**Background**

We make precision gears and wind small motors, and sell drives to machine builders through dealers. They need a flat brushless geared motor with position feedback for short spaces in handling and feeding machines. Dealers must be able to exchange the motor with hand tools, leaving the output bearings undisturbed.

**Goals**

- 24 V, 80 W motor, 98 W continuous supply, rated speed 3,000 rpm.
- Ratio 3.7:1, output in line with the motor: 810 rpm, 0.53 N·m continuous, 1.5 N·m for one second, both directions.
- Gearing able to bear 4 N·m from the driven machine.
- 200 N sideways at the middle of the shaft and 60 N pushing inward. Output bearings to last 20,000 h at rated speed.
- Backlash at the output no more than 1 degree.
- Commutation signals, and two channels giving 1,024 counts per motor turn.

**Constraints**

- 2,000 a year; a premium product.
- Gearhead 52 mm and motor 45 mm in diameter; at most 95 mm behind the mounting face. On one side, connections may reach 32 mm from the centre line over a width of 42 mm.
- Mass at most 1 kg.
- Mounting face: pilot 32 h8, 3 mm high; four M5 threads, 10 mm deep, on a 40 mm circle.
- Shaft 12 h7, its end 25 mm from the mounting face, with key DIN 6885 A 4 x 4 x 16 and an M4 centre thread.
- Motor face as on our other motors: three M3 on a 22 mm circle, 4 mm shaft.
- The external controller gives 4.1 A continuously and 12 A for a second. It takes a keyed 8-way plug of 4.2 mm pitch and a 10-way DIN 41651 plug.
- Indoors, up to 40 °C, with dust and oil mist. The customer's machine guards the motor.
- We cannot grind gear teeth after hardening. New dies and moulds must be few and small.

## Design

Stations are distances behind the mounting face.

**What the loads ask**

1. **Motor torque.** With 85% passed on by gears and seals, 0.53 N·m at the output needs 0.53 / (3.7 x 0.85) = 0.17 N·m from the motor. The peak needs 0.48 N·m. At 3,000 rpm, 0.17 N·m is only 53 W. The motor's 80 W take 0.255 N·m at 4.1 A, and that sizes the stack.

2. **Gear loads.** The 4 N·m case sizes the gears. The 200 N side load sizes the output bearings.

**Getting the torque into a short motor**

3. **The rotor goes outside.** An inner rotor in a 45 mm shell leaves about 24 mm at the air gap, against 36 mm for an outer one. Torque goes with diameter squared, so the 19.6 mm stack would grow to about 44 mm. The unit would then reach 116 mm, far past the limit.

4. **Twelve teeth and 16 poles.** A stack of 11.2 mm with 17 turns of 0.45 mm wire on each tooth would give only 0.17 N·m at 4.1 A. Half as much stack again would give 0.255 N·m, but its copper would take over 17 W of the 18 W to spare. So the stack is 19.6 mm long and each tooth carries 15 turns of 0.5 mm wire. Four coils make a phase. A phase is 60 turns of about 55 mm, links included, or 0.294 ohm, so there is 0.59 ohm between leads. I estimate 65 mN·m/A, still to be tested. That gives 0.27 N·m at 4.1 A, and the peak's 0.48 N·m take 7.4 A. Crowned pole shoes widen the air gap from 0.3 mm at their middle to about 0.65 mm at their edges, to soften cogging.

5. **Heat leaves through the middle.** At 125 °C the winding makes 4.1² x 0.59 x 1.41 = 14 W. The stack is bonded on an aluminium tube that is one piece with the motor flange, so heat has a short way into the flange and on to the gearhead and the machine.

6. **Two 684 bearings share that tube.** One bore aligns both. A spring of 0.8 mm wire, pressed from 41.5 to 27.2 mm at 1.26 N/mm, gives 18 N. The magnet sits 0.9 mm ahead of the stack and so pulls the rotor back, by an estimated 8 N. About 10 N of preload remains on the rear bearing.

**A ratio of 3.7 in line, inside 52 mm**

7. **One planetary stage.** A countershaft with two equal pairs would also be in line. In the same 34 mm of room its output wheel has a radius of only 6.8 mm, which puts 590 N on one mesh at 4 N·m. Three planets on an 11.2 mm radius take 119 N each if they share evenly, or 60 N per mesh.

8. **Teeth 17, 14 and 46.** The ratio is 1 + 46/17 = 3.71. Module 0.7 puts the ring's roots at 34.4 mm diameter, inside the 35.5 mm registers. Module 0.8 would put them at 39.4 mm and cut into the screw holes.

9. **Planets on needles.** A plain bush would be cheaper, but the planets turn at 2,660 rpm on their pins for years on one filling of grease. Each 3 mm pin is held at one end. With an even share it sees 119 N x 5.8 mm, about 260 MPa, which a hardened roller bears.

10. **Thinned sun teeth.** The sun hangs on the motor shaft, so its centring depends on three registers. All fits together can put it 0.135 mm off centre, and its teeth are thinned to allow 0.14 mm. The price is backlash: (0.13 + 0.08) / 2 on an 11.2 mm radius is 0.54 degrees.

**Holding the output shaft**

11. **Two 6902 bearings, 17 mm between centres.** The front one carries 200 x 33 / 17 = 388 N. With a rating of about 4.3 kN it lasts 28,000 h at 810 rpm. Set side by side, the bearings would put 657 N on it and last under 6,000 h.

12. **Steel housing.** Aluminium would save about 230 g, but its 28 mm bearing seats would open by 0.012 mm more than the bearings over a 40 K rise. By calculation the mass limit just allows steel.

13. **Shaft and carrier in one piece** of 42CrMo4, so no joint between them has to carry 4 N·m.

**Sensing without adding length**

14. **An inductive encoder between flange and rotor.** An optical disc would foul in oil mist, and an encoder behind the rotor would add length. A copper pattern of 16 periods turns on the rotor's rim, 1.1 mm from coils etched in the board. Each period is divided by 64, giving 1,024 counts. Three Hall latches on the same board give the commutation signals.

15. **One tab for all cables.** It is 36.6 mm wide and ends 28 mm below the centre line. Eight leads and a ten-way ribbon leave its back, clear of the rotor, and none crosses a moving joint.

**Making the pieces**

- Housing, adapter, flange and cup: turned from bar, since 2,000 a year does not repay casting tools. Surfaces that must run true to each other are cut in one chucking where possible.
- Sun and planets: 16MnCr5, hobbed and case-hardened 0.15 mm deep, so that the small tips keep a tough core. Only their bores are finished afterwards.
- Ring gear: 42CrMo4, broached straight through, teeth hardened, registers ground.
- Output shaft, motor shaft and bearing spacer: turned; the shafts' seats are ground.
- Preload spring: coiled. Board and encoder target: etched on FR4.
- Laminations: stamped, as 112,000 a year repay a die.
- Insulators: moulded in PBT-GF30 from one small mould that serves both ends of the stack.
- Shim, thrust washers, gasket and film: cut by laser without tools.
- Bought: bearings, needle cages, pins, key, magnet, screws, nuts, rings, connectors and plugs.

**Putting it together**

1. Bond the stack, add insulators and pins, wind and varnish. Solder the pins through the board.
2. Press the shaft into the cup; bond magnet and encoder target.
3. Bond the rear bearing in the flange and the stack on its tube. Screw the board down before the bond sets.
4. Enter the rotor; add spring, front bearing and E-clip; bond on the sun.
5. Screw on the adapter from the gear side. The sun, 13.6 mm across, passes its 14 mm bore.
6. Press the dowel into the housing. Fit the rear output bearing, spacer, end-play shim, front bearing and bore ring, in that order. Press the planet pins into the carrier, then the shaft through against a sleeve on the front inner ring, then shim and clip it.
7. Add the carrier's washer, ring gear, needle cages, greased planets, rear washer and gasket. Turn the motor until the sun meshes, then tighten four M4 screws from the front and fit the key.

For service, take the unit off its machine and undo those four screws. The motor comes away with its adapter, and the output bearings stay put. Fit a new gasket.

**Check against the brief**

| Target | Verdict |
|---|---|
| 80 W from 98 W | To be tested at 3,000 rpm before release. 80 W takes 0.255 N·m, and 0.065 x 4.1 = 0.27 N·m is expected. The drag of iron and bearings has to come out of the same 4.1 A: 0.065 x 314 x 4.1 = 84 W, which leaves them only about 4 W. The hot copper then takes 4.1² x 0.59 x 1.41 = 14 W of the 18 W to spare, and the motor needs 0.065 x 314 + 4.1 x 0.83 = 23.8 V of the 24 V. Both margins are thin, and a winding of lower resistance would widen them; the drag at 400 Hz has yet to be worked out |
| 3.7:1, 810 rpm | Met: 3.71, 810 rpm at 3,000 rpm |
| 0.53 and 1.5 N·m | 0.53 to be tested; 0.84 expected at 4.1 A. 1.5 missed at 810 rpm: with the winding hot it would take 0.065 x 314 + 7.4 x 0.83 = 27 V, so 24 V carries it only to about 710 rpm. A winding of lower resistance, or a controller that advances the commutation, has to be worked out; the model has no such winding. At 12 A the lead terminals (7 A) and plug contacts (9 A) exceed their lasting ratings for that second; their makers must be asked |
| 4 N·m on the gearing | Not shown: the sun cannot float, so one planet may take all 357 N, or 780 MPa on its pin. Tooth and needle stresses at that load have to be worked out, then tested |
| 200 N, 60 N, 20,000 h | Met by calculation: 28,000 h at the front bearing; the 60 N fall on the rear one, which carries only 188 N sideways |
| Backlash 1 degree | 0.54 nominal; to be tested with real teeth |
| 1,024 counts, commutation | Planned as 16 x 64 counts and three latches, but the board's coils, latches and chips aren't in the model yet. Lay them out, then test signal strength |
| Diameters 52 and 45 mm | Met: drawn 52 and 45 mm at the widest |
| 95 mm behind the face | Met: 91.5 mm |
| Connections 32 by 42 mm | Met by board and connectors: 28 by 36.6 mm; the cables hang down beyond |
| 1 kg | Not shown, with only about 10 g to spare by calculation: the budget was 850 g, the pieces add up to about 980 g, and cables and grease add about 10 g. The first unit must be weighed, and the housing lightened if it is over |
| Machine, motor and plug interfaces | Machine and plugs met: pilot 32 h8, M5 10 mm deep on 40 mm, shaft 12 h7, 8 ways at 4.2 mm and 10 ways DIN 41651. The motor has its M3 on 22 mm, but the 4 mm motor shaft is ground to 3.98 mm, to leave room for bond; whether the other motors' pinions allow that is an open question |
| Motor exchange | Met, with the unit off its machine |
| 40 °C, dust, oil mist | To be tested; winding estimated at 125 °C, and the motor is open |
| Few, small dies and moulds; no tooth grinding | Met: one stamping die, one mould; teeth are left as hardened |
| Premium cost | Not costed |

Weak spots:

- The sun has only 0.005 mm of centring in hand. If it binds, its teeth must be thinned further.
- The winding has no temperature sensor, so the controller's current limit must protect it; ask how often it allows 12 A.
- The motor is open to dust, and its bearings are shielded, not sealed, against the gear grease. A closed cup and sealed bearings should be worked out.
- The aluminium adapter tightens in the steel ring gear when hot, so let it cool before service.
- The rotor hub's thin wall reaches about its yield point even at the loosest press fit, and yields at the tightest; it needs a lighter fit with bond, and the fit needs a test.
- There is no cable clamp; the machine must tie the cables, which its builder has yet to confirm.

design.py (build123d, millimetres) builds the pieces and their assembly, and ends with product, the parts list, where each made piece names the folder of its shop programs. Its other words: bodies: what moves as one, the first standing still; joins: how the copies of a body hold; joints: a tree, each at 0 in the pose drawn; flexible: thin and springy; couples: gears, screws, belts and cables; cables: drawn only; order: each copy with the way it comes from, and how far; show: about six seconds of the product at work; stands: false if it is held, hung or bolted down; mounted: what a wall, door or bench holds; planet: wheels on a carrier; in_place: wound, tied or threaded where it sits; carries: the load of its use; yearly: how many are made in a year; spec: the ratings, loads, sizes and flows of such a product; drives: what moves each axis; tolerances: datums, sizes and fits that matter, by piece. Part 1 of 2:

FILE: design.py
"""Flat brushless gearmotor: 45 mm outer-rotor motor with Hall latches and inductive encoder on a 52 mm planetary gearhead, 3.7:1.

Every piece is built with z along the centre line, pointing from the output shaft to the rotor.
Sizes that end in _AT are stations on that line, measured from the mounting face.
"""
from math import acos, atan2, cos, degrees, pi, radians, sin, tan

from build123d import *


AXIS_HEIGHT = 120  # room for the hanging cables
EDGE, MOUTH, LEAD_IN = 0.2, 0.3, 0.4  # broken edges; chamfers of small and of large fits
SLIP, BOND, PRESS, TIGHT = 0.01, 0.02, 0.02, 0.01  # least play of a register (H6/g6), of a bonded seat; interference of pins and of bearing rings
THREAD_PITCH, TAP_ROOM = {2: 0.4, 3: 0.5, 4: 0.7, 5: 0.8}, 3  # blind threads are drilled deeper by TAP_ROOM

# Bearing housing and mounting face: pilot 32 h8, 4 x M5 on a 40 circle
BODY_D, HOUSING_L = 52, 33
PILOT_D, PILOT_H = 32, 3
MOUNT_PCD, MOUNT_M, MOUNT_DEPTH, MOUNT_MOUTH = 40, 5, 10, 5.5
TIE_PCD, TIE_M, TIE_L, TIE_HOLE, TIE_ANGLE = 42, 4, 40, 4.3, 45
TIE_BORE, TIE_SEAT_AT = 7.5, 14  # depth of the counterbores
SPIGOT_D, SPIGOT_H, RECESS_H = 35.5, 1.7, 2.2  # registers on both sides of the ring gear
LIP_D, CAVITY_D, CAVITY_AT = 25.5, 31, 27
DOWEL_D, DOWEL_L, DOWEL_HOLE, DOWEL_DEPTH, DOWEL_XY = 3, 22, 3.2, 4, (0, 21.5)  # pressed home in the housing; clocks ring gear and adapter
DOWEL_ROOM = 1  # the adapter's hole is deeper by this, so that the longest dowel stays off its floor

# Output bearings 6902 and their rings
JOURNAL_D, SEAT_D, BEARING_W, INNER_RING_D, SEAL_D = 15, 28, 7, 19.2, 25
SPACER_D, SPACER_BORE, SPACER_L = 18.5, 15.1, 9.7
PLAY_SHIM_D, PLAY_SHIM_T = 21, 0.3  # DIN 988, chosen from 0.1 to 0.8 so that the bore ring enters with 0.05 to 0.1 of end play
SHOULDER_AT = 2 * BEARING_W + PLAY_SHIM_T + SPACER_L
SHIM_T, SHIM_BORE = 1.5, 15.2
JOURNAL_FIT = JOURNAL_D + TIGHT
CLIP_GROOVE_D, CLIP_T, GROOVE_PLAY = 14.3, 1, 0.1  # circlip DIN 471 15 x 1
CLIP_ANGLE = -100
BORE_RING_D, BORE_RING_ID, BORE_RING_T = 29.4, 22.6, 1.2  # inverted bore ring JV 28
BORE_GROOVE_W = BORE_RING_T + GROOVE_PLAY  # its play is the output's end play

# Output shaft 12 h7 with key DIN 6885 A 4 x 4 x 16 and centre hole DIN 332 D M4
SHAFT_D, SHAFT_L, JOURNAL_END, SHAFT_CHAMFER = 12, 25, 4.2, 0.6
RELIEF, RELIEF_W = 0.4, 1
KEY_W, KEY_L, KEY_SEAT, KEY_AT, KEY_ANGLE = 4, 16, 2.5, -14.5, 45
END_M, END_DEPTH, END_MOUTH, END_CONE = 4, 10, 6.7, 60
CARRIER_D, CARRIER_AT, CARRIER_T = 29.6, 28, 6.5
PIN_D, PIN_L, PIN_DEPTH, AIR_HOLE = 3, 15.8, 5.7, 2  # the pins stop on the floor of their vented seats

# Planetary stage
MODULE, PRESSURE_ANGLE, THINNING = 0.7, 20, 0.04
SUN_Z, PLANET_Z, RING_Z, PLANETS = 17, 14, 46, 3
SUN_SHIFT, PLANET_SHIFT = 0.2, 0.35
SUN_THINNING = 0.09  # lets the sun stand 0.14 off centre, more than all fits and run-outs add up to; 0.55 degrees of backlash at the output
CASE_DEPTH = 0.15  # of sun and planets; their tips keep a tough core
RATIO = 1 + RING_Z / SUN_Z
ORBIT_R = MODULE * (RING_Z - PLANET_Z) / 2
RING_L, RING_BORE = 14, 31.5
PLANET_W, CAGE_W, NEEDLE_D, NEEDLE_PLAY = 9.2, 9, 1, 0.008
PLANET_BORE = PIN_D + 2 * NEEDLE_D + NEEDLE_PLAY  # the middle of 5 G6, the outer raceway of a cage K 3x5x9
SUN_W, SUN_L, SUN_HUB_D, SUN_AT = 10, 14.5, 9, 35.1
HEX_AF, HEX_L, HEX_PLAY = 3, 3.5, 0.1  # the sun's hexagon takes the end of the motor shaft and stops on its shoulder
WASHER_T, BACK_WASHER_T, WASHER_BORE, WASHER_PLAY = 0.8, 0.3, 15, 0.3
RING_AT = HOUSING_L
MESH_AT = RING_AT + RING_L / 2

# Adapter, and the motor's face: 3 x M3 on a 22 circle
ADAPTER_L = 8
GASKET_T = 0.3  # drawn as cut, before the screws squeeze it by about 15%
ADAPTER_AT = RING_AT + RING_L + GASKET_T
ADAPTER_BORE, NOSE_H = 14, 2.5  # the bore lets the sun pass and centres the motor's nose
BOSS_D, BOSS_IN, BOSS_ROOM = 35, 1.5, 0.5
MOTOR_PCD, MOTOR_M, MOTOR_SCREW_L, MOTOR_HOLE, MOTOR_BORE, MOTOR_WEB, MOTOR_ANGLE = 22, 3, 8, 3.4, 6, 4, 90
FLANGE_AT = ADAPTER_AT + ADAPTER_L - BOSS_IN

# Motor flange with its bearing tube, bearings 684 and preload spring
FLANGE_D = 45
FLANGE_T, BOSS_H = 4.8, 1.7
TUBE_D, TUBE_PLAY, TUBE_FLAT, COLLAR_D = 13, 0.05, 6, 15  # the stack is bonded on the tube, against the collar, and clocked by the flat
TUBE_LIP_D, TUBE_LIP_T = 7.8, 0.8
AXLE_D, AXLE_L, SMALL_SEAT_D, SMALL_W, SMALL_INNER_D, SMALL_SHIELD_D = 4, 55.4, 9, 4, 5.6, 7.4
AXLE_FIT, HUB_FIT = AXLE_D - BOND, AXLE_D + PRESS  # bearings and sun slide on and are bonded; only the rotor's hub is pressed
BEARING_OUT = 0.5  # the front bearing stands out of the nose, so that the E-clip slides in past the nose's face
FRONT_BEARING_AT = FLANGE_AT - NOSE_H - BEARING_OUT
E_GROOVE_D, E_CLIP_D, E_CLIP_T, E_GROOVE_W = 3.2, 7, 0.6, 0.65  # DIN 6799 3.2
SPRING_D, SPRING_WIRE, SPRING_COILS, SPRING_FREE = 8.6, 0.8, 7, 41.5  # 18 N, which keeps the hub on the rear bearing against the magnet's pull

# Sensor board
BOARD_T, BOARD_D = 1.6, 45
FILM_T, BOARD_BORE = 0.2, COLLAR_D + 0.3
TAB_W, TAB_DROP, TAB_R = 36.6, 28, 1.5
BOARD_AT = FLANGE_AT + FLANGE_T + FILM_T
BOARD_BACK_AT = BOARD_AT + BOARD_T
LEAD_X, LEAD_Y, WIDE_PITCH, CLOSE_PITCH = 16.4, -26.1, 2.8, 2
LEAD_XS = [LEAD_X - WIDE_PITCH * min(k, 3) - CLOSE_PITCH * max(k - 3, 0) for k in range(8)]  # U, V, W, 5 V, ground, three Hall signals
PHASE_XS, HALL_XS = LEAD_XS[:3], LEAD_XS[3:]
TERMINAL_D, TERMINAL_HOLE, TERMINAL_OUT, CRIMP_D, CRIMP_L = 1, 1.1, 1.5, 1.9, 2
HALL_PLUG_W, HALL_PLUG_H, HALL_PLUG_T, HALL_PIN_D, HALL_HOLE = 10.4, 2.6, 5.5, 0.7, 0.8
RIBBON_X, RIBBON_Y, RIBBON_PITCH, RIBBON_WAYS = -8.9, -25.5, 1.27, 10
RIBBON_XS = [RIBBON_X + RIBBON_PITCH * (k - (RIBBON_WAYS - 1) / 2) for k in range(RIBBON_WAYS)]
HEADER_PINS = [(x, RIBBON_Y + RIBBON_PITCH / 2 * (-1) ** k) for k, x in enumerate(RIBBON_XS)]
HEADER_W, HEADER_H, HEADER_T, HEADER_PIN_D, HEADER_HOLE = 14, 3.2, 3, 0.6, 0.7
POST_R, PHASE_POST_ANGLES, STAR_POST_ANGLES = 9.7, (240, 270, 300), (120, 150, 180)  # pins for the winding's ends
POST_D, POST_OUT, POST_COLLAR_D, POST_COLLAR_T = 1, 1, 1.8, 0.5
POST_HOLE, POST_FILM_HOLE, POST_WINDOW = 1.2, 2.4, 3.5  # in board, film and flange
NUT_R, NUT_ANGLES = 14.5, (105, 225, 315)  # two screws hold the root of the tab; the board fits one way only
NUT_M, NUT_D, NUT_H, NUT_NECK_D, NUT_NECK_L, NUT_HOLE = 2, 4.35, 1, 2.8, 1.4, 3
BOARD_SCREW_L, BOARD_SCREW_HOLE, BOARD_SCREW_BORE, BOARD_SCREW_SEAT = 5, 2.4, 4.2, 2.4

# Stator: 12 teeth, 15 turns on each
TEETH, STATOR_D, SHEET_T, SHEETS = 12, 36, 0.35, 56  # 80 W at 3,000 rpm needs this length
TOOTH_W, YOKE_R, SHOE_R, SHEET_FILLET = 2.5, 10.4, 16.8, 0.3
SHOE_W, CROWN_R = 5.6, 7
STACK_AT, STACK_L = BOARD_BACK_AT + 5, SHEETS * SHEET_T
CAP_T, CAP_H, CAP_BORE, CHEEK_W, CAP_FILLET = 0.8, 2.4, 16, 6.6, 0.25
LINER_T, LINER_PLAY, LINER_DRAFT = 0.8, 0.03, 0.5
LINER_H = STACK_L / 2 - 0.1  # the two insulators line the slots from end to end
SOCKET_BOSS_D, SOCKET_BOSS_H, SOCKET_BORE = 2.8, 3, POST_D - 0.05
WIRE_D, WIRE_PITCH, LAYER_TURNS, COIL_BEND, TAIL_L = 0.55, 0.57, 8, 1.1, 0.8
COIL_R = YOKE_R + LINER_T + 0.35
COIL_HALF_W, COIL_HALF_L = TOOTH_W / 2 + LINER_T + 0.31, STACK_L / 2 + CAP_T + 0.31
FIRST_TOOTH, LANE_R, LANE_PITCH, LANE_AT = 8, 11.3, 0.6, 62.1  # the links between the coils

# Rotor
CUP_D, CUP_L, CUP_AT = 43.2, 28, 62.5
CUP_BORE = 39.6  # the wall carries the magnet's flux at 1.85 T
CUP_BACK_T, POCKET_D, HUB_D, HUB_DEPTH, STEP_D, STEP_H = 1.5, 38, 6.8, 4.7, 16, 1
VENTS, VENT_R, VENT_W, VENT_SWEEP = 6, 13.5, 7, 16  # cooling openings
MAGNET_L, MAGNET_SET_BACK, MAGNET_PLAY, AIR_GAP = 23.4, 0.1, 0.06, 0.3
SEAT_DEPTH = MAGNET_SET_BACK + MAGNET_L
TARGET_D, TARGET_BORE, TARGET_T = 45, 37, 1
TARGET_PERIODS = 16  # each divided by 64, for 1,024 counts a turn
PEGS, PEG_PCD, PEG_D, PEG_H, PEG_HOLE = 4, 41.7, 1.4, 0.9, 1.5  # on the cup's rim; they centre and key the target
HUB_AT = CUP_AT + SEAT_DEPTH
AXLE_AT = HUB_AT + HUB_DEPTH - AXLE_L
TUBE_L = HUB_AT + TUBE_LIP_T - FLANGE_AT
SPRING_L = HUB_AT - FRONT_BEARING_AT - 2 * SMALL_W

# Cables and plugs
LEAD_D, BUNDLE_X, BUNDLE_PITCH, BUNDLE_Y = 1.6, 8.55, 1.8, -52
HANG_AT, HANG_BEND = 74, 5
FAN_Y = -80
PLUG_PITCH, PLUG_W, PLUG_T, PLUG_L, PLUG_NOSE, PLUG_X = 4.2, 18, 9.6, 19.6, 10, 10  # Molex Mini-Fit Jr, 8 ways
SOCKET_W, SOCKET_T, SOCKET_L = 17.3, 6, 10.6  # DIN 41651, 10 ways

ON_FLOOR = (Align.CENTER, Align.CENTER, Align.MIN)


def polar(r, angle):
    return r * cos(radians(angle)), r * sin(radians(angle))


def circle_of(diameter, count, start=0):
    return [polar(diameter / 2, start + 360 * k / count) for k in range(count)]


MOUNT_HOLES = circle_of(MOUNT_PCD, 4)
TIE_HOLES = circle_of(TIE_PCD, 4, TIE_ANGLE)
PIN_HOLES = circle_of(2 * ORBIT_R, PLANETS)
MOTOR_HOLES = circle_of(MOTOR_PCD, 3, MOTOR_ANGLE)
POST_HOLES = [polar(POST_R, angle) for angle in PHASE_POST_ANGLES + STAR_POST_ANGLES]
NUT_HOLES = [polar(NUT_R, angle) for angle in NUT_ANGLES]
PEG_HOLES = circle_of(PEG_PCD, PEGS)


def chamfered(corners):
    """Corners (diameter, z) or (diameter, z, chamfer) of a turned outline, as points (radius, z)."""
    plain = [Vector(c[0] / 2, c[1]) for c in corners]
    points = []
    for k, corner in enumerate(corners):
        sides = (plain[k - 1], plain[(k + 1) % len(plain)]) if len(corner) > 2 else ()
        points += [plain[k] + (side - plain[k]).normalized() * corner[2] for side in sides] or [plain[k]]
    return [(p.X, p.Y) for p in points]


def half_section(corners):
    """The sketch that a turned piece is revolved from."""
    with BuildSketch(Plane.XZ) as section:
        with BuildLine():
            Polyline(*chamfered(corners), close=True)
        make_face()
    return section.sketch


def sleeve_corners(outside, bore, length, edge=EDGE, mouth=MOUTH):
    return [(bore, 0, mouth), (outside, 0, edge), (outside, length, edge), (bore, length, mouth)]


def tip_d(teeth, shift):
    return MODULE * (teeth + 2 + 2 * shift)


def tooth_flanks(teeth, shift, thinning, foot_r, top_r):
    """For each tooth its rising and its falling involute flank, as points; the first tooth stands on +x."""
    alpha = radians(PRESSURE_ANGLE)
    base_r = MODULE * teeth / 2 * cos(alpha)
    at_base = (pi / 2 + 2 * shift * tan(alpha) - thinning / MODULE) / teeth + tan(alpha) - alpha
    radii = [foot_r + (top_r - foot_r) * (k / 4) ** 1.4 for k in range(5)]
    rolls = [acos(min(base_r / r, 1)) for r in radii]
    flank = [(r, degrees(at_base - tan(roll) + roll)) for r, roll in zip(radii, rolls)]
    return [([polar(r, 360 * k / teeth - half) for r, half in flank], [polar(r, 360 * k / teeth + half) for r, half in flank[::-1]]) for k in range(teeth)]


def toothed(flanks, crest_r, root_r):
    """The sketch of a gear's outline: flanks joined by arcs through each crest and root."""
    pitch = 360 / len(flanks)
    with BuildSketch() as outline:
        with BuildLine():
            for k, (rising, falling) in enumerate(flanks):
                Spline(*rising)
                ThreePointArc(rising[-1], polar(crest_r, pitch * k), falling[0])
                Spline(*falling)
                ThreePointArc(falling[-1], polar(root_r, pitch * (k + 0.5)), flanks[(k + 1) % len(flanks)][0][0])
        make_face()
    return outline.sketch


def spur_outline(teeth, shift, thinning):
    tip_r = tip_d(teeth, shift) / 2
    root_r = tip_r - 2.25 * MODULE
    return toothed(tooth_flanks(teeth, shift, thinning, root_r + 0.35 * MODULE, tip_r), tip_r, root_r)


def ring_outline():
    """The room inside the ring gear: its tooth gaps have the form of outer teeth."""
    working_r = tip_d(RING_Z, PLANET_SHIFT) / 2 + 0.05 * MODULE
    return toothed(tooth_flanks(RING_Z, PLANET_SHIFT, -THINNING, RING_BORE / 2, working_r), working_r + 0.2 * MODULE, RING_BORE / 2)


# ---------------------------------------------------------------- gearhead

HOUSING_FRONT = [(SEAT_D, -PILOT_H, MOUTH), (PILOT_D, -PILOT_H, EDGE), (PILOT_D, 0), (BODY_D, 0, EDGE)]
HOUSING_BACK = [(BODY_D, HOUSING_L, EDGE), (SPIGOT_D - SLIP, HOUSING_L), (SPIGOT_D - SLIP, HOUSING_L + SPIGOT_H, MOUTH)]
HOUSING_CAVITY = [(CAVITY_D, HOUSING_L + SPIGOT_H, MOUTH), (CAVITY_D, CAVITY_AT), (LIP_D, CAVITY_AT, EDGE)]
HOUSING_SEAT = [(LIP_D, SHOULDER_AT, EDGE), (SEAT_D, SHOULDER_AT)]


def make_bearing_housing():
    with BuildPart() as housing:
        revolve(half_section(HOUSING_FRONT + HOUSING_BACK + HOUSING_CAVITY + HOUSING_SEAT), Axis.Z)
        with BuildSketch():  # groove of the bore ring
            Circle(BORE_RING_D / 2)
        extrude(amount=-BORE_GROOVE_W, mode=Mode.SUBTRACT)
        with Locations(*[Pos(x, y) * Rot(180, 0, 0) for x, y in MOUNT_HOLES]):
            CounterSinkHole(MOUNT_M / 2, MOUNT_MOUTH / 2, MOUNT_DEPTH, 90)
            Hole((MOUNT_M - THREAD_PITCH[MOUNT_M]) / 2, MOUNT_DEPTH + TAP_ROOM)
        with BuildSketch():
            with Locations(*TIE_HOLES):
                Circle(TIE_BORE / 2)
        extrude(amount=TIE_SEAT_AT, mode=Mode.SUBTRACT)
        with Locations(*TIE_HOLES):
            Hole(TIE_HOLE / 2)
        with Locations((*DOWEL_XY, HOUSING_L)):
            CounterSinkHole((DOWEL_D - PRESS) / 2, DOWEL_D / 2 + MOUTH, DOWEL_DEPTH, 90)
    return housing.part


CARRIER_FACE_AT = CARRIER_AT + CARRIER_T
CLIP_AT = -SHIM_T - CLIP_T
SHAFT_SEATS = [(SHAFT_D, -SHAFT_L, SHAFT_CHAMFER), (SHAFT_D, -JOURNAL_END), (JOURNAL_FIT, -JOURNAL_END, LEAD_IN), (JOURNAL_FIT, SHOULDER_AT)]
SHAFT_CARRIER = [(SPACER_D, SHOULDER_AT, EDGE), (SPACER_D, CARRIER_AT), (CARRIER_D, CARRIER_AT, LEAD_IN), (CARRIER_D, CARRIER_FACE_AT, LEAD_IN)]
SHAFT_GROOVES = [(SHAFT_D - RELIEF, -JOURNAL_END - RELIEF_W, RELIEF_W), (CLIP_GROOVE_D, CLIP_AT, CLIP_T + GROOVE_PLAY),
                 (JOURNAL_D - RELIEF, SHOULDER_AT - RELIEF_W, RELIEF_W)]  # diameter, start, width


def make_output_shaft():
    """Output shaft and planet carrier in one piece; the key seat looks to +x."""
    with BuildPart() as shaft:
        revolve(half_section([(0, -SHAFT_L), *SHAFT_SEATS, *SHAFT_CARRIER, (0, CARRIER_FACE_AT)]), Axis.Z)
        for diameter, start, width in SHAFT_GROOVES:  # grinding reliefs and the circlip's groove
            with BuildSketch(Plane.XY.offset(start)):
                Circle(JOURNAL_D)
                Circle(diameter / 2, mode=Mode.SUBTRACT)
            extrude(amount=width, mode=Mode.SUBTRACT)
        with BuildSketch(Plane.YZ.offset(SHAFT_D / 2 - KEY_SEAT)):
            with Locations((0, KEY_AT)):
                SlotOverall(KEY_L, KEY_W - PRESS, rotation=90)
        extrude(amount=KEY_W, mode=Mode.SUBTRACT)
        with Locations(Pos(0, 0, -SHAFT_L) * Rot(180, 0, 0)):
            CounterSinkHole(END_M / 2, END_MOUTH / 2, END_DEPTH, END_CONE)
            Hole((END_M - THREAD_PITCH[END_M]) / 2, END_DEPTH + TAP_ROOM)
        with Locations(*[(x, y, CARRIER_FACE_AT) for x, y in PIN_HOLES]):
            CounterSinkHole((PIN_D - PRESS) / 2, PIN_D / 2 + MOUTH, PIN_DEPTH, 90)
            Hole(AIR_HOLE / 2, CARRIER_T)
    return shaft.part


SPACER = sleeve_corners(SPACER_D, SPACER_BORE, SPACER_L)


def make_bearing_spacer():
    with BuildPart() as spacer:
        revolve(half_section(SPACER), Axis.Z)
    return spacer.part


def make_shim():
    """Chosen in thickness to take up the play between the inner rings and the circlip."""
    with BuildPart() as shim:
        with BuildSketch():
            Circle(SPACER_D / 2)
            Circle(SHIM_BORE / 2, mode=Mode.SUBTRACT)
        extrude(amount=SHIM_T)
    return shim.part


def ring_corners(bore):
    return [(bore, RECESS_H), (SPIGOT_D, RECESS_H), (SPIGOT_D, 0, MOUTH), (BODY_D, 0, EDGE), (BODY_D, RING_L, EDGE),
            (SPIGOT_D, RING_L, MOUTH), (SPIGOT_D, RING_L - RECESS_H), (bore, RING_L - RECESS_H)]


def make_ring_gear():
    with BuildPart() as ring:
        revolve(half_section(ring_corners(RING_BORE - 1)), Axis.Z)
        extrude(ring_outline(), RING_L, dir=(0, 0, 1), mode=Mode.SUBTRACT)
        with Locations(*TIE_HOLES):
            Hole(TIE_HOLE / 2)
        with Locations(Pos(*DOWEL_XY) * Rot(180, 0, 0)):
            CounterSinkHole(DOWEL_HOLE / 2, DOWEL_HOLE / 2 + MOUTH, None, 90)
    return ring.part


PLANET = sleeve_corners(tip_d(PLANET_Z, PLANET_SHIFT), PLANET_BORE, PLANET_W, LEAD_IN)
SUN_OUTSIDE = [(tip_d(SUN_Z, SUN_SHIFT), 0, LEAD_IN), (tip_d(SUN_Z, SUN_SHIFT), SUN_W, LEAD_IN), (SUN_HUB_D, SUN_W), (SUN_HUB_D, SUN_L, LEAD_IN)]
SUN_INSIDE = [(AXLE_D, SUN_L, LEAD_IN), (AXLE_D, HEX_L), (HEX_AF - HEX_PLAY, HEX_L), (HEX_AF - HEX_PLAY, 0, MOUTH)]


def make_planet():
    with BuildPart() as planet:
        revolve(half_section(PLANET), Axis.Z)
        extrude(spur_outline(PLANET_Z, PLANET_SHIFT, THINNING), PLANET_W, dir=(0, 0, 1), mode=Mode.INTERSECT)
    return planet.part


def make_sun_pinion():
    with BuildPart() as sun:
        revolve(half_section(SUN_OUTSIDE + SUN_INSIDE), Axis.Z)
        extrude(spur_outline(SUN_Z, SUN_SHIFT, SUN_THINNING), SUN_L, dir=(0, 0, 1), mode=Mode.INTERSECT)
        with BuildSketch():
            RegularPolygon(HEX_AF / 2, 6, major_radius=False)
        extrude(amount=HEX_L, mode=Mode.SUBTRACT)
    return sun.part


def make_carrier_washer():
    """Thrust washer between carrier and planets; the pins carry it round."""
    with BuildPart() as washer:
        with BuildSketch():
            Circle(CARRIER_D / 2)
            Circle(WASHER_BORE / 2, mode=Mode.SUBTRACT)
            with Locations(*PIN_HOLES):
                Circle((PIN_D + WASHER_PLAY) / 2, mode=Mode.SUBTRACT)
        extrude(amount=WASHER_T)
    return washer.part


def make_thrust_washer():
    """Keeps planets and needle cages off the adapter and its screws."""
    with BuildPart() as washer:
        with BuildSketch():
            Circle((SPIGOT_D - 2 * WASHER_PLAY) / 2)
            Circle(WASHER_BORE / 2, mode=Mode.SUBTRACT)
        extrude(amount=BACK_WASHER_T)
    return washer.part


def make_gasket():
    with BuildPart() as gasket:
        with BuildSketch():
            Circle(BODY_D / 2 - EDGE)
            Circle(SPIGOT_D / 2 + EDGE, mode=Mode.SUBTRACT)
            with Locations(*TIE_HOLES):
                Circle(TIE_HOLE / 2, mode=Mode.SUBTRACT)
            with Locations(DOWEL_XY):
                Circle(DOWEL_HOLE / 2, mode=Mode.SUBTRACT)
        extrude(amount=GASKET_T)
    return gasket.part


MOTOR_SEAT, ADAPTER_SPIGOT_H = ADAPTER_L - BOSS_IN, SPIGOT_H + GASKET_T
ADAPTER_FRONT = [(ADAPTER_BORE, -ADAPTER_SPIGOT_H, EDGE), (SPIGOT_D - SLIP, -ADAPTER_SPIGOT_H, MOUTH), (SPIGOT_D - SLIP, 0), (BODY_D, 0, EDGE)]
ADAPTER_BACK = [(BODY_D, ADAPTER_L, LEAD_IN), (BOSS_D + BOSS_ROOM, ADAPTER_L, EDGE), (BOSS_D + BOSS_ROOM, MOTOR_SEAT), (ADAPTER_BORE, MOTOR_SEAT, LEAD_IN)]


def make_adapter():
    with BuildPart() as adapter:
        revolve(half_section(ADAPTER_FRONT + ADAPTER_BACK), Axis.Z)
        with Locations(*[Pos(x, y) * Rot(180, 0, 0) for x, y in TIE_HOLES]):
            CounterSinkHole(TIE_M / 2, TIE_M / 2 + MOUTH, None, 90)
        with Locations(*[Pos(x, y, -ADAPTER_SPIGOT_H) * Rot(180, 0, 0) for x, y in MOTOR_HOLES]):
            CounterBoreHole(MOTOR_HOLE / 2, MOTOR_BORE / 2, ADAPTER_SPIGOT_H + MOTOR_SEAT - MOTOR_WEB)
        with Locations(Pos(*DOWEL_XY) * Rot(180, 0, 0)):
            CounterSinkHole(DOWEL_HOLE / 2, DOWEL_HOLE / 2 + MOUTH, DOWEL_DEPTH + DOWEL_ROOM, 90)
    return adapter.part


# ---------------------------------------------------------------- motor

COLLAR_Z = STACK_AT - FLANGE_AT
FLANGE_FRONT = [(SMALL_SEAT_D + BOND, -NOSE_H, MOUTH), (ADAPTER_BORE - SLIP, -NOSE_H, LEAD_IN), (ADAPTER_BORE - SLIP, 0),
                (BOSS_D, 0, LEAD_IN), (BOSS_D, BOSS_H), (FLANGE_D, BOSS_H, EDGE)]
FLANGE_BACK = [(FLANGE_D, FLANGE_T, EDGE), (COLLAR_D, FLANGE_T), (COLLAR_D, COLLAR_Z, EDGE), (TUBE_D - TUBE_PLAY, COLLAR_Z), (TUBE_D - TUBE_PLAY, TUBE_L, LEAD_IN)]
FLANGE_BORE = [(TUBE_LIP_D, TUBE_L), (TUBE_LIP_D, TUBE_L - TUBE_LIP_T), (SMALL_SEAT_D + BOND, TUBE_L - TUBE_LIP_T)]


def make_motor_flange():
    with BuildPart() as flange:
        revolve(half_section(FLANGE_FRONT + FLANGE_BACK + FLANGE_BORE), Axis.Z)
        with BuildSketch(Plane.XY.offset(COLLAR_Z)):  # relief, so that the stack lies flat on the collar
            Circle(COLLAR_D / 2)
            Circle((TUBE_D - RELIEF) / 2, mode=Mode.SUBTRACT)
        extrude(amount=RELIEF_W, mode=Mode.SUBTRACT)
        with Locations((0, TUBE_FLAT - TUBE_PLAY / 2, COLLAR_Z)):
            Box(TUBE_D, TUBE_D, TUBE_L, align=(Align.CENTER, Align.MIN, Align.MIN), mode=Mode.SUBTRACT)
        with Locations(*[Pos(x, y) * Rot(180, 0, 0) for x, y in MOTOR_HOLES]):
            CounterSinkHole(MOTOR_M / 2, MOTOR_M / 2 + MOUTH, None, 90)
        with Locations(*[Pos(x, y) * Rot(180, 0, 0) for x, y in NUT_HOLES]):
            CounterBoreHole(BOARD_SCREW_HOLE / 2, BOARD_SCREW_BORE / 2, BOARD_SCREW_SEAT)
        with Locations(*POST_HOLES):
            Hole(POST_WINDOW / 2)
    return flange.part


TANG_L, TANG_CHAMFER = SUN_AT + HEX_L - AXLE_AT, 0.7
HUB_SEAT_Z = AXLE_L - HUB_DEPTH + MOUTH
AXLE = [(0, 0), (AXLE_FIT, 0, TANG_CHAMFER), (AXLE_FIT, HUB_SEAT_Z), (HUB_FIT, HUB_SEAT_Z), (HUB_FIT, AXLE_L, LEAD_IN), (0, AXLE_L)]
E_GROOVE_Z = FRONT_BEARING_AT - E_CLIP_T - AXLE_AT


def make_motor_shaft():
    with BuildPart() as shaft:
        revolve(half_section(AXLE), Axis.Z)
        with BuildSketch(Plane.XY.offset(E_GROOVE_Z)):
            Circle(AXLE_D)
            Circle(E_GROOVE_D / 2, mode=Mode.SUBTRACT)
        extrude(amount=E_GROOVE_W, mode=Mode.SUBTRACT)
        with BuildSketch():
            Circle(AXLE_D)
            RegularPolygon((HEX_AF - HEX_PLAY) / 2, 6, major_radius=False, mode=Mode.SUBTRACT)
        extrude(amount=TANG_L, mode=Mode.SUBTRACT)
    return shaft.part


def make_preload_spring():
    with BuildPart() as spring:
        with BuildSketch():
            Circle(SPRING_D / 2)
            Circle(SPRING_D / 2 - SPRING_WIRE, mode=Mode.SUBTRACT)
        extrude(amount=SPRING_L)
    return spring.part


CUP_OUTSIDE = [(CUP_D, 0), (CUP_D, CUP_L, LEAD_IN), (STEP_D, CUP_L), (STEP_D, CUP_L + STEP_H, EDGE)]
CUP_HUB = [(AIR_HOLE, CUP_L + STEP_H), (AIR_HOLE, SEAT_DEPTH + HUB_DEPTH), (AXLE_D, SEAT_DEPTH + HUB_DEPTH), (AXLE_D, SEAT_DEPTH, MOUTH)]
CUP_INSIDE = [(CUP_BORE, SEAT_DEPTH), (CUP_BORE, 0, MOUTH)]


def make_rotor_cup():
    with BuildPart() as cup:
        revolve(half_section(CUP_OUTSIDE + CUP_HUB + CUP_INSIDE), Axis.Z)
        with BuildSketch(Plane.XY.offset(SEAT_DEPTH)):  # room for the coil ends, between hub and magnet shoulder
            Circle(POCKET_D / 2)
            Circle(HUB_D / 2, mode=Mode.SUBTRACT)
        extrude(amount=CUP_L - CUP_BACK_T - SEAT_DEPTH, mode=Mode.SUBTRACT)
        with BuildLine(mode=Mode.PRIVATE):
            spine = CenterArc((0, 0), VENT_R, -VENT_SWEEP / 2, VENT_SWEEP)
        with BuildSketch(Plane.XY.offset(CUP_L)):
            with PolarLocations(0, VENTS):
                SlotArc(spine, VENT_W)
        extrude(amount=-CUP_BACK_T, mode=Mode.SUBTRACT)
        with BuildSketch():
            with Locations(*PEG_HOLES):
                Circle(PEG_D / 2)
        extrude(amount=-PEG_H)
        chamfer(cup.edges().group_by(Axis.Z)[0], EDGE)
    return cup.part


def stator_outline(grow=0.0):
    """Yoke, teeth and crowned pole shoes; grown into the slots, it is the inside of the slot liners."""
    with BuildSketch() as shoe:
        with Locations((STATOR_D / 2 - CROWN_R, 0)):
            Circle(CROWN_R)
        with Locations((SHOE_R - grow, 0)):
            Rectangle(CROWN_R, SHOE_W + 2 * grow, align=(Align.MIN, Align.CENTER), mode=Mode.INTERSECT)
    with BuildSketch() as outline:
        RegularPolygon(YOKE_R + grow, TEETH, major_radius=False, rotation=180 / TEETH)
        with PolarLocations(0, TEETH):
            Rectangle(SHOE_R, TOOTH_W + 2 * grow, align=(Align.MIN, Align.CENTER))
            add(shoe.sketch)
        corners = [v for v in outline.vertices() if Vector(v).length < SHOE_R - grow + 0.1]
        fillet(corners, SHEET_FILLET - grow)
    return outline.sketch


def make_lamination():
    with BuildPart() as sheet:
        with BuildSketch(mode=Mode.PRIVATE) as bore:
            Circle(TUBE_D / 2)
            with Locations((0, TUBE_FLAT)):
                Rectangle(TUBE_D, TUBE_D, align=(Align.CENTER, Align.MIN), mode=Mode.SUBTRACT)
        with BuildSketch():
            add(stator_outline())
            add(bore.sketch, mode=Mode.SUBTRACT)
        extrude(amount=SHEET_T)
    return sheet.part


def on_tooth(shape):
    """The middle of an edge, or a corner, as seen from the nearest tooth."""
    middle, pitch = shape.center(), 360 / TEETH
    return middle.rotate(Axis.Z, -pitch * round(degrees(atan2(middle.Y, middle.X)) / pitch))


def make_insulator():
    """Sits on an end of the stack at z = 0, with its liners down in the slots; six of the front one's sockets take pins."""
    wall_r, cheek_r = YOKE_R + LINER_T, SHOE_R - LINER_T

    def at_root(shape):
        """Where a tooth's saddle or liner meets wall or cheek."""
        seen = on_tooth(shape)
        return any(abs(seen.X - r) < 0.01 for r in (wall_r, cheek_r)) and abs(seen.Y) < TOOTH_W / 2 + LINER_T + 0.01

    with BuildPart() as insulator:
        with BuildSketch(Plane.YZ.offset(YOKE_R), mode=Mode.PRIVATE) as saddle:
            Rectangle(TOOTH_W + 2 * LINER_T, CAP_T, align=(Align.CENTER, Align.MIN))
            fillet(saddle.vertices().group_by(Axis.Y)[-1], CAP_T - 0.05)
        cap = extrude(saddle.sketch, SHOE_R - YOKE_R, mode=Mode.PRIVATE)
        with PolarLocations(0, TEETH):
            add(cap)
        with BuildSketch():  # ring on the yoke
            RegularPolygon(wall_r, TEETH, major_radius=False, rotation=180 / TEETH)
            Circle(CAP_BORE / 2, mode=Mode.SUBTRACT)
        extrude(amount=CAP_T)
        with BuildSketch():  # inner wall and outer cheeks keep the turns on the teeth
            RegularPolygon(wall_r, TEETH, major_radius=False, rotation=180 / TEETH)
            RegularPolygon(wall_r - CAP_T, TEETH, major_radius=False, rotation=180 / TEETH, mode=Mode.SUBTRACT)
            with PolarLocations(cheek_r + CAP_T / 2, TEETH):
                Rectangle(CAP_T, CHEEK_W)
        extrude(amount=CAP_H)
        fillet([edge for edge in insulator.edges() if 0.01 < edge.center().Z < CAP_H - 0.1 and at_root(edge)], CAP_FILLET)
        with BuildSketch() as liners:
            RegularPolygon(wall_r, TEETH, major_radius=False, rotation=180 / TEETH)
            with PolarLocations(0, TEETH):
                Rectangle(cheek_r, TOOTH_W + 2 * LINER_T, align=(Align.MIN, Align.CENTER))
            with PolarLocations(cheek_r, TEETH):
                Rectangle(LINER_T - LINER_PLAY, CHEEK_W, align=(Align.MIN, Align.CENTER))
            fillet(liners.vertices().filter_by(at_root), CAP_FILLET)
            add(stator_outline(LINER_PLAY), mode=Mode.SUBTRACT)
        extrude(amount=-LINER_H, taper=LINER_DRAFT)
        with PolarLocations(POST_R, TEETH):  # sockets
            Cylinder(SOCKET_BOSS_D / 2, SOCKET_BOSS_H, align=ON_FLOOR)
            with Locations((0, 0, SOCKET_BOSS_H)):
                CounterSinkHole(SOCKET_BORE / 2, POST_D / 2 + EDGE, SOCKET_BOSS_H - CAP_T, 90)
    return insulator.part


def coil_corners():
    """The wire's way round a tooth that points to +x: one layer outward, one back, both tails toward the board."""
    rows = [COIL_R + WIRE_PITCH * k for k in range(LAYER_TURNS)]
    w, h = COIL_HALF_W, COIL_HALF_L
    w2, h2 = w + WIRE_PITCH, h + WIRE_PITCH
    inner = [p for x in rows for p in ((x, w, -h), (x, w, h), (x, -w, h), (x, -w, -h))]
    outer = [p for x, then in zip(rows[::-1], rows[-2::-1]) for p in ((x, w2, -h2), (x, w2, h2), (then, -w2, h2), (then, -w2, -h2))]
    return [(COIL_R, w, -h2 - TAIL_L), *inner[1:-1], (rows[-1], -w, -h2), *outer[:-1], (COIL_R, -w2, -h2 - TAIL_L)]


def make_coil():
    with BuildPart() as coil:
        with BuildLine() as wire:
            FilletPolyline(*coil_corners(), radius=COIL_BEND)
        with BuildSketch(Plane(coil_corners()[0], z_dir=(0, 0, 1))):
            Circle(WIRE_D / 2)
        sweep(path=wire.wire())
    return coil.part


def board_outline():
    with BuildSketch() as outline:
        Circle(BOARD_D / 2)
        Rectangle(TAB_W, TAB_DROP, align=(Align.CENTER, Align.MAX))
        fillet(outline.vertices().filter_by(lambda v: v.Y < -1), TAB_R)
        Circle(BOARD_BORE / 2, mode=Mode.SUBTRACT)
    return outline.sketch


def make_sensor_board():
    with BuildPart() as board:
        extrude(board_outline(), BOARD_T)
        with Locations(*NUT_HOLES):
            Hole(NUT_HOLE / 2)
        with Locations(*POST_HOLES):
            Hole(POST_HOLE / 2)
        with Locations(*[(x, LEAD_Y) for x in PHASE_XS]):
            Hole(TERMINAL_HOLE / 2)
        with Locations(*[(x, LEAD_Y) for x in HALL_XS]):
            Hole(HALL_HOLE / 2)
        with Locations(*HEADER_PINS):
            Hole(HEADER_HOLE / 2)
    return board.part


def make_insulating_film():
    with BuildPart() as film:
        with BuildSketch():
            Circle(FLANGE_D / 2)
            Circle(BOARD_BORE / 2, mode=Mode.SUBTRACT)
            with Locations(*NUT_HOLES):
                Circle(BOARD_SCREW_HOLE / 2, mode=Mode.SUBTRACT)
            with Locations(*POST_HOLES):
                Circle(POST_FILM_HOLE / 2, mode=Mode.SUBTRACT)
        extrude(amount=FILM_T)
    return film.part


def make_encoder_target():
    """A ring of laminate whose copper sectors face the coils in the sensor board; the cup's pegs stand between the sectors."""
    with BuildPart() as target:
        with BuildSketch():
            Circle(TARGET_D / 2)
            Circle(TARGET_BORE / 2, mode=Mode.SUBTRACT)
            with Locations(*PEG_HOLES):
                Circle(PEG_HOLE / 2, mode=Mode.SUBTRACT)
        extrude(amount=TARGET_T)
    return target.part


# ---------------------------------------------------------------- bought parts

def make_sleeve(outside, bore, length, edge=0.1):
    with BuildPart() as sleeve:
        revolve(half_section(sleeve_corners(outside, bore, length, edge, edge)), Axis.Z)
    return sleeve.part


def make_outer_ring(outside, shield, inner, width, edge):
    """A ball bearing's outer ring with balls and shields, which stand back from its faces."""
    gap, back = 0.3, 0.3
    with BuildPart() as ring:
        revolve(half_section([(inner + gap, back), (shield, back), (shield, 0), (outside, 0, edge), (outside, width, edge),
                              (shield, width), (shield, width - back), (inner + gap, width - back)]), Axis.Z)
    return ring.part


def make_pin(diameter, length):
    """A dowel or needle roller, with a lead at each end."""
    lead, end_d = 0.5, diameter - 0.3
    with BuildPart() as pin:
        revolve(half_section([(0, 0), (end_d, 0), (diameter, lead), (diameter, length - lead), (end_d, length), (0, length)]), Axis.Z)
    return pin.part


def make_cap_screw(size, length):
    """ISO 4762."""
    head_d, key = {2: (3.8, 1.5), 3: (5.5, 2.5), 4: (7, 3)}[size]
    with BuildPart() as screw:
        revolve(half_section([(0, -length), (size, -length, 0.12 * size), (size, 0), (head_d, 0), (head_d, size, 0.1 * size), (0, size)]), Axis.Z)
        with BuildSketch(Plane.XY.offset(size)):
            RegularPolygon(key / 2, 6, major_radius=False)
        extrude(amount=-0.55 * size, mode=Mode.SUBTRACT)
    return screw.part


def make_key():
    with BuildPart() as key:
        with BuildSketch(Plane.YZ):
            SlotOverall(KEY_L, KEY_W, rotation=90)
        extrude(amount=KEY_W)
        chamfer([edge for face in key.faces().filter_by(Axis.X) for edge in face.edges()], EDGE)
    return key.part


def make_circlip():
    """DIN 471, open toward +x."""
    eye_r, eye_angle = 9, 14
    with BuildPart() as clip:
        with BuildSketch():
            with Locations((-0.45, 0)):
                Circle(8.9)
            with PolarLocations(eye_r, 2, -eye_angle, 4 * eye_angle):
                Circle(1.7)
                Circle(0.85, mode=Mode.SUBTRACT)
            Circle(CLIP_GROOVE_D / 2, mode=Mode.SUBTRACT)
            Rectangle(JOURNAL_D, 1.4, align=(Align.MIN, Align.CENTER), mode=Mode.SUBTRACT)
        extrude(amount=CLIP_T)
    return clip.part


def make_bore_ring():
    """Inverted retaining ring, open toward +x; of even width."""
    eye_r, eye_angle = 13, 19
    with BuildPart() as ring:
        with BuildSketch():
            Circle(BORE_RING_D / 2)
            Circle(BORE_RING_ID / 2, mode=Mode.SUBTRACT)
            Rectangle(SEAT_D, 5.5, align=(Align.MIN, Align.CENTER), mode=Mode.SUBTRACT)
            with PolarLocations(eye_r, 2, -eye_angle, 4 * eye_angle):
                Circle(0.75, mode=Mode.SUBTRACT)
        extrude(amount=BORE_RING_T)
    return ring.part


def make_e_clip():
    """DIN 6799, open toward +x."""
    with BuildPart() as clip:
        with BuildSketch():
            Circle(E_CLIP_D / 2)
            Circle(E_GROOVE_D / 2, mode=Mode.SUBTRACT)
            Rectangle(E_CLIP_D, 2.7, align=(Align.MIN, Align.CENTER), mode=Mode.SUBTRACT)
        extrude(amount=E_CLIP_T)
    return clip.part


def make_terminal():
    """Crimped on a phase lead's strands and insulation and soldered through the board, whose back is z = 0."""
    tip = -BOARD_T - TERMINAL_OUT
    with BuildPart() as terminal:
        revolve(half_section([(0, tip), (TERMINAL_D, tip, EDGE), (TERMINAL_D, 0), (CRIMP_D, 0), (CRIMP_D, CRIMP_L), (0, CRIMP_L)]), Axis.Z)
    return terminal.part


def make_hall_connector():
    """Board-in housing that parts and grips the five sensor leads."""
    with BuildPart() as connector:
        with Locations((sum(HALL_XS) / len(HALL_XS), LEAD_Y)):
            Box(HALL_PLUG_W, HALL_PLUG_H, HALL_PLUG_T, align=ON_FLOOR)
        with BuildSketch():
            with Locations(*[(x, LEAD_Y) for x in HALL_XS]):
                Circle(HALL_PIN_D / 2)
        extrude(amount=-BOARD_T - TERMINAL_OUT)
    return connector.part


def make_winding_pin():
    """Its collar lies on the board's back at z = 0; the wire is wrapped and soldered between collar and insulator."""
    tip, top = -BOARD_T - POST_OUT, STACK_AT - CAP_T - BOARD_BACK_AT
    with BuildPart() as pin:
        revolve(half_section([(0, tip), (POST_D, tip, EDGE), (POST_D, 0), (POST_COLLAR_D, 0), (POST_COLLAR_D, POST_COLLAR_T),
                              (POST_D, POST_COLLAR_T), (POST_D, top, EDGE), (0, top)]), Axis.Z)
    return pin.part


def make_board_nut():
    """Reflow-soldered on the board's back, z = 0, with its neck in the hole."""
    with BuildPart() as nut:
        revolve(half_section([(NUT_M, -NUT_NECK_L), (NUT_NECK_D, -NUT_NECK_L), (NUT_NECK_D, 0), (NUT_D, 0), (NUT_D, NUT_H, EDGE), (NUT_M, NUT_H)]), Axis.Z)
    return nut.part


def make_ribbon_header():
    with BuildPart() as header:
        with Locations((RIBBON_X, RIBBON_Y)):
            Box(HEADER_W, HEADER_H, HEADER_T, align=ON_FLOOR)
        with BuildSketch():
            with Locations(*HEADER_PINS):
                Circle(HEADER_PIN_D / 2)
        extrude(amount=-BOARD_T - TERMINAL_OUT)
    return header.part


def make_motor_plug():
    with BuildPart() as plug:
        with Locations((0, 0, PLUG_NOSE)):
            Box(PLUG_W, PLUG_T, PLUG_L - PLUG_NOSE, align=ON_FLOOR)
        with BuildSketch():
            with GridLocations(PLUG_PITCH, PLUG_PITCH, 4, 2):
                RectangleRounded(3.6, 3.6, 0.6)
                Rectangle(1.8, 1.8, mode=Mode.SUBTRACT)
        extrude(amount=PLUG_NOSE)
        with BuildSketch(Plane.YZ.shift_origin((0, PLUG_T / 2, PLUG_NOSE))):  # latch, which also keys it
            Polygon((0, 1), (1.8, 1), (1.8, -4), (0.8, -4), (1.8, -6), (3, -6), (3, 8), (1.8, 8), (1.8, 3), (0, 3), align=None)
        extrude(amount=1.7, both=True)
    return plug.part


def make_encoder_plug():
    with BuildPart() as plug:
        Box(SOCKET_W, SOCKET_T, SOCKET_L, align=ON_FLOOR)
        with Locations((0, SOCKET_T / 2)):  # polarising rib
            Box(3.7, 1.6, 6, align=ON_FLOOR)
        with BuildSketch():
            with GridLocations(2 * RIBBON_PITCH, 2 * RIBBON_PITCH, RIBBON_WAYS // 2, 2):
                Rectangle(1, 1)
        extrude(amount=6, mode=Mode.SUBTRACT)
    return plug.part


# ---------------------------------------------------------------- placing

CENTRE_LINE = Plane((0, 0, AXIS_HEIGHT), x_dir=(0, -1, 0), z_dir=(-1, 0, 0))
FLIP, UPRIGHT = Rot(0, 180, 0), Rot(-90, 0, 0)
PLANET_ANGLES = [KEY_ANGLE + 360 * k / PLANETS for k in range(PLANETS)]
ROTOR_ANGLE = (180 / SUN_Z + KEY_ANGLE * RATIO) % (360 / SUN_Z)  # the sun's teeth in mesh


def at(station, turn=0.0, xy=(0, 0)):
    """A place on the centre line, or beside it."""
    return Location(CENTRE_LINE) * Pos(*xy, station) * Rot(0, 0, turn)


def spot(x, y, station):
    return list(CENTRE_LINE.from_local_coords((x, y, station)))

if __name__ == "__main__":
    inner_ring, outer_ring = make_sleeve(INNER_RING_D, JOURNAL_D, BEARING_W, 0.3), make_outer_ring(SEAT_D, SEAL_D, INNER_RING_D, BEARING_W, 0.3)
    small_inner, small_outer = make_sleeve(SMALL_INNER_D, AXLE_D, SMALL_W), make_outer_ring(SMALL_SEAT_D, SMALL_SHIELD_D, SMALL_INNER_D, SMALL_W, 0.15)
    planet, planet_pin, cage = make_planet(), make_pin(PIN_D, PIN_L), make_sleeve(PLANET_BORE, PLANET_BORE - 2 * NEEDLE_D, CAGE_W)
    lamination, insulator, coil, post = make_lamination(), make_insulator(), make_coil(), make_winding_pin()
    tie_screw, motor_screw, board_screw = make_cap_screw(TIE_M, TIE_L), make_cap_screw(MOTOR_M, MOTOR_SCREW_L), make_cap_screw(NUT_M, BOARD_SCREW_L)
    magnet, terminal, nut = make_sleeve(CUP_BORE - MAGNET_PLAY, STATOR_D + 2 * AIR_GAP, MAGNET_L, EDGE), make_terminal(), make_board_nut()
    output_seats, motor_seats = (0, SHOULDER_AT - BEARING_W), (FRONT_BEARING_AT, HUB_AT - SMALL_W)
    assembly = Compound(children=[
        at(0) * make_bearing_housing(),  # Bearing housing-1
        *[at(z) * outer_ring for z in output_seats],  # Output bearing outer ring
        *[at(z) * inner_ring for z in output_seats],  # Output bearing inner ring
        at(BEARING_W) * make_sleeve(PLAY_SHIM_D, SPACER_BORE, PLAY_SHIM_T, 0.05),  # End play shim-1
        at(BEARING_W + PLAY_SHIM_T) * make_bearing_spacer(),  # Bearing spacer-1
        at(-BORE_RING_T, KEY_ANGLE) * make_bore_ring(),  # Bore retaining ring-1
        at(-SHIM_T) * make_shim(),  # Shim-1
        at(CLIP_AT, CLIP_ANGLE) * make_circlip(),  # Shaft circlip-1
        at(0, KEY_ANGLE) * make_output_shaft(),  # Output shaft-1
        at(KEY_AT, KEY_ANGLE, polar(SHAFT_D / 2 - KEY_SEAT, KEY_ANGLE)) * make_key(),  # Key-1
        at(CARRIER_FACE_AT, KEY_ANGLE) * make_carrier_washer(),  # Carrier thrust washer-1
        *[at(CARRIER_FACE_AT - PIN_DEPTH, 0, polar(ORBIT_R, a)) * planet_pin for a in PLANET_ANGLES],  # Planet pin
        *[at(MESH_AT - CAGE_W / 2, 0, polar(ORBIT_R, a)) * cage for a in PLANET_ANGLES],  # Needle cage
        *[at(MESH_AT - PLANET_W / 2, a * (1 - RING_Z / PLANET_Z), polar(ORBIT_R, a)) * planet for a in PLANET_ANGLES],  # Planet gear
        at(RING_AT) * make_ring_gear(),  # Ring gear-1
        at(HOUSING_L - DOWEL_DEPTH, 0, DOWEL_XY) * make_pin(DOWEL_D, DOWEL_L),  # Dowel-1
        at(RING_AT + RING_L - RECESS_H) * make_thrust_washer(),  # Rear thrust washer-1
        at(RING_AT + RING_L) * make_gasket(),  # Gasket-1
        at(ADAPTER_AT) * make_adapter(),  # Adapter-1
        *[at(TIE_SEAT_AT, 0, xy) * FLIP * tie_screw for xy in TIE_HOLES],  # Housing screw, thread lock
        *[at(FLANGE_AT - MOTOR_WEB, 0, xy) * FLIP * motor_screw for xy in MOTOR_HOLES],  # Motor screw, thread lock
        at(FLANGE_AT) * make_motor_flange(),  # Motor flange-1
        *[at(z) * small_outer for z in motor_seats],  # Motor bearing outer ring
        *[at(z) * small_inner for z in motor_seats],  # Motor bearing inner ring
        at(FRONT_BEARING_AT + SMALL_W) * make_preload_spring(),  # Preload spring-1
        at(BOARD_AT - FILM_T) * make_insulating_film(),  # Insulating film-1
        at(BOARD_AT) * make_sensor_board(),  # Sensor board-1
        *[at(BOARD_BACK_AT, 0, (x, LEAD_Y)) * terminal for x in PHASE_XS],  # Lead terminal
        at(BOARD_BACK_AT) * make_hall_connector(),  # Hall lead connector-1
        at(BOARD_BACK_AT) * make_ribbon_header(),  # Ribbon connector-1
        *[at(BOARD_BACK_AT, 0, xy) * nut for xy in NUT_HOLES],  # Board nut
        *[at(FLANGE_AT + BOARD_SCREW_SEAT, 0, xy) * FLIP * board_screw for xy in NUT_HOLES],  # Board screw, thread lock
        *[at(BOARD_BACK_AT, 0, xy) * post for xy in POST_HOLES],  # Winding pin
        *[at(STACK_AT + SHEET_T * k) * lamination for k in range(SHEETS)],  # Stator lamination
        at(STACK_AT) * FLIP * insulator,  # Stator insulator-1
        at(STACK_AT + STACK_L) * insulator,  # Stator insulator-2
        *[at(STACK_AT + STACK_L / 2, 360 * k / TEETH) * coil for k in range(TEETH)],  # Stator coil
        at(CUP_AT) * make_rotor_cup(),  # Rotor cup-1
        at(CUP_AT + MAGNET_SET_BACK) * magnet,  # Rotor magnet ring-1
        at(CUP_AT) * FLIP * make_encoder_target(),  # Encoder target-1
        at(AXLE_AT, ROTOR_ANGLE) * make_motor_shaft(),  # Motor shaft-1
        at(FRONT_BEARING_AT - E_CLIP_T) * make_e_clip(),  # E-clip-1
        at(SUN_AT, ROTOR_ANGLE) * make_sun_pinion(),  # Sun pinion-1
        at(HANG_AT, 0, (PLUG_X, -AXIS_HEIGHT)) * UPRIGHT * make_motor_plug(),  # Motor plug-1
        at(HANG_AT, 0, (RIBBON_X, -AXIS_HEIGHT)) * UPRIGHT * make_encoder_plug(),  # Encoder plug-1
    ])

TO_OUTPUT, TO_ROTOR, DOWN = [1, 0, 0], [-1, 0, 0], [0, 0, -1]


def copies(name, count):
    return [f"{name}-{k + 1}" for k in range(count)]


def hanging(x, y, station):
    """From the back of the tab, rearward and round the bend."""
    return [["frame", spot(x, y, station), TO_ROTOR], ["frame", spot(x, y, HANG_AT - HANG_BEND), TO_ROTOR], ["frame", spot(x, y - HANG_BEND, HANG_AT), DOWN]]


def lead(k):
    in_bundle = BUNDLE_X + BUNDLE_PITCH * (3.5 - k)
    cavity = spot(PLUG_X + PLUG_PITCH * (1.5 - k // 2), PLUG_L - AXIS_HEIGHT, HANG_AT + PLUG_PITCH * (k % 2 - 0.5))
    start = BOARD_BACK_AT + (CRIMP_L if k < len(PHASE_XS) else HALL_PLUG_T)
    return {"d": LEAD_D, "finish": "grey plastic", "through": [
        *hanging(LEAD_XS[k], LEAD_Y, start), *[["frame", spot(in_bundle, y, HANG_AT), DOWN] for y in (BUNDLE_Y, FAN_Y)], ["frame", cavity, DOWN]]}


def ribbon_core(x):
    return {"d": RIBBON_PITCH, "finish": "grey plastic", "through": [
        *hanging(x, RIBBON_Y, BOARD_BACK_AT + HEADER_T), ["frame", spot(x, SOCKET_L - AXIS_HEIGHT, HANG_AT), DOWN]]}


def coil_end(tooth, end):
    """The tip of the first (0) or last (-1) tail of a tooth's coil."""
    x, y, z = Vector(coil_corners()[end]).rotate(Axis.Z, 360 * tooth / TEETH)
    return Vector(spot(x, y, STACK_AT + STACK_L / 2 + z))


def magnet_wire(*points):
    ways = [(points[min(k + 1, len(points) - 1)] - points[max(k - 1, 0)]).normalized() for k in range(len(points))]
    return {"d": WIRE_D, "finish": "copper", "through": [["frame", list(point), list(way)] for point, way in zip(points, ways)]}


def phase_wires(phase):
    """From the phase's pin through every third coil to the star point; each phase has its own lane above the board."""
    teeth = [FIRST_TOOTH + phase + 3 * k for k in range(TEETH // 3)]

    def lane(tooth):
        return Vector(spot(*polar(LANE_R + LANE_PITCH * phase, 360 * tooth / TEETH), LANE_AT))

    def pin(angle):
        return Vector(spot(*polar(POST_R + POST_D / 2, angle), BOARD_BACK_AT + POST_COLLAR_T + WIRE_D))

    links = [magnet_wire(coil_end(a, 0), lane(a + 0.9), lane(a + 1.5), lane(b - 1), coil_end(b, -1)) for a, b in zip(teeth, teeth[1:])]
    return [magnet_wire(pin(PHASE_POST_ANGLES[phase]), coil_end(teeth[0], -1)), *links,
            magnet_wire(coil_end(teeth[-1], 0), lane(teeth[-1] - 0.5), pin(STAR_POST_ANGLES[phase]))]


def made(folder, material, finish):
    return {"folder": folder, "material": material, "finish": finish}


def put(names, way, travel):
    return {"put": [names] if isinstance(names, str) else names, "from": way, "travel": travel}


def bearing(size, k):
    return [f"{size} bearing inner ring-{k}", f"{size} bearing outer ring-{k}"]


def fit(diameter, z, size, **more):
    """A band on a bore or seat about the centre line."""
    return {"at": [-diameter / 2, 0, z], "size": size, **more}


def level(diameter, z, place):
    """A band on the place of a face."""
    return {"at": [-diameter / 2, 0, z], "place": place}


def drawing(datums, *features):
    return {"general": "ISO 2768-mK", "datums": [[-diameter / 2, 0, z] for diameter, z in datums], "features": list(features)}


LAMINATIONS, COILS = copies("Stator lamination", SHEETS), copies("Stator coil", TEETH)
TERMINALS, POSTS, NUTS = copies("Lead terminal", len(PHASE_XS)), copies("Winding pin", len(POST_HOLES)), copies("Board nut", len(NUT_HOLES))
KEY_WAY = [0, -cos(radians(KEY_ANGLE)), sin(radians(KEY_ANGLE))]

product = {
    "name": "Flat brushless gearmotor 24 V 80 W with encoder and 52 mm planetary gearhead, 3.7:1",
    "yearly": 2000,
    "pieces": {
        "Bearing housing": made("bearing_housing", "free-cutting steel 11SMnPb30", "zinc steel"),
        "Output shaft": made("output_shaft", "alloy steel 42CrMo4", "steel"),
        "Bearing spacer": made("bearing_spacer", "free-cutting steel 11SMnPb30", "steel"),
        "Shim": made("shim", "spring steel", "steel"),
        "Ring gear": made("ring_gear", "alloy steel 42CrMo4", "blackened steel"),
        "Planet gear": made("planet_gear", "case-hardening steel 16MnCr5", "steel"),
        "Sun pinion": made("sun_pinion", "case-hardening steel 16MnCr5", "steel"),
        "Carrier thrust washer": made("carrier_washer", "spring steel", "steel"),
        "Rear thrust washer": made("thrust_washer", "spring steel", "steel"),
        "Gasket": made("gasket", "card", "grey card"),  # oil-proof gasket paper
        "Adapter": made("adapter", "aluminium 6061-T6", "aluminium"),
        "Motor flange": made("motor_flange", "aluminium 6061-T6", "aluminium"),
        "Motor shaft": made("motor_shaft", "stainless steel 420", "stainless steel"),
        "Preload spring": made("preload_spring", "spring steel", "steel"),
        "Rotor cup": made("rotor_cup", "free-cutting steel 11SMnPb30", "black paint"),
        "Stator lamination": made("lamination", "electrical steel M270-35A", "steel"),
        "Stator insulator": made("insulator", "PBT-GF30", "black plastic"),
        "Stator coil": {**made("coil", "copper", "copper"), "flexible": True},  # soft 0.5 wire, 0.55 over its enamel; four coils are one length of it
        "Sensor board": made("sensor_board", "FR4", "#0c8a1c plastic"),
        "Encoder target": made("encoder_target", "FR4", "#d0d3d6 plastic"),
        "Insulating film": made("insulating_film", "PET", "white plastic"),
        "Output bearing inner ring": {"bought": "BEARING 6902"},  # 2RS: the rubber seals keep the grease in the gear room
        "Output bearing outer ring": {"bought": "BEARING 6902"},
        "Motor bearing inner ring": {"bought": "BEARING 684"},  # ZZ
        "Motor bearing outer ring": {"bought": "BEARING 684"},
        "Needle cage": {"bought": "needle roller and cage assembly K 3x5x9 TN", "material": "bearing steel 100Cr6", "finish": "steel", "grams": 0.4},
        "Planet pin": {"bought": f"needle roller DIN 5402 NRB {PIN_D}x{PIN_L} G2, sort 0/-0.002, hardened 60 HRC and ground", "material": "bearing steel 100Cr6", "finish": "steel"},
        "Dowel": {"bought": f"ISO2338 {DOWEL_D}x{DOWEL_L}"},
        "End play shim": {"bought": f"shim ring DIN 988 {JOURNAL_D}x{PLAY_SHIM_D}x{PLAY_SHIM_T}", "material": "spring steel", "finish": "steel"},
        "Key": {"bought": f"parallel key DIN 6885 A {KEY_W}x{KEY_W}x{KEY_L}", "material": "steel C45", "finish": "steel"},
        "Shaft circlip": {"bought": "circlip DIN 471 15x1", "material": "spring steel", "finish": "steel", "flexible": True},
        "Bore retaining ring": {"bought": "inverted internal circlip JV 28x1.2", "material": "spring steel", "finish": "steel", "flexible": True},
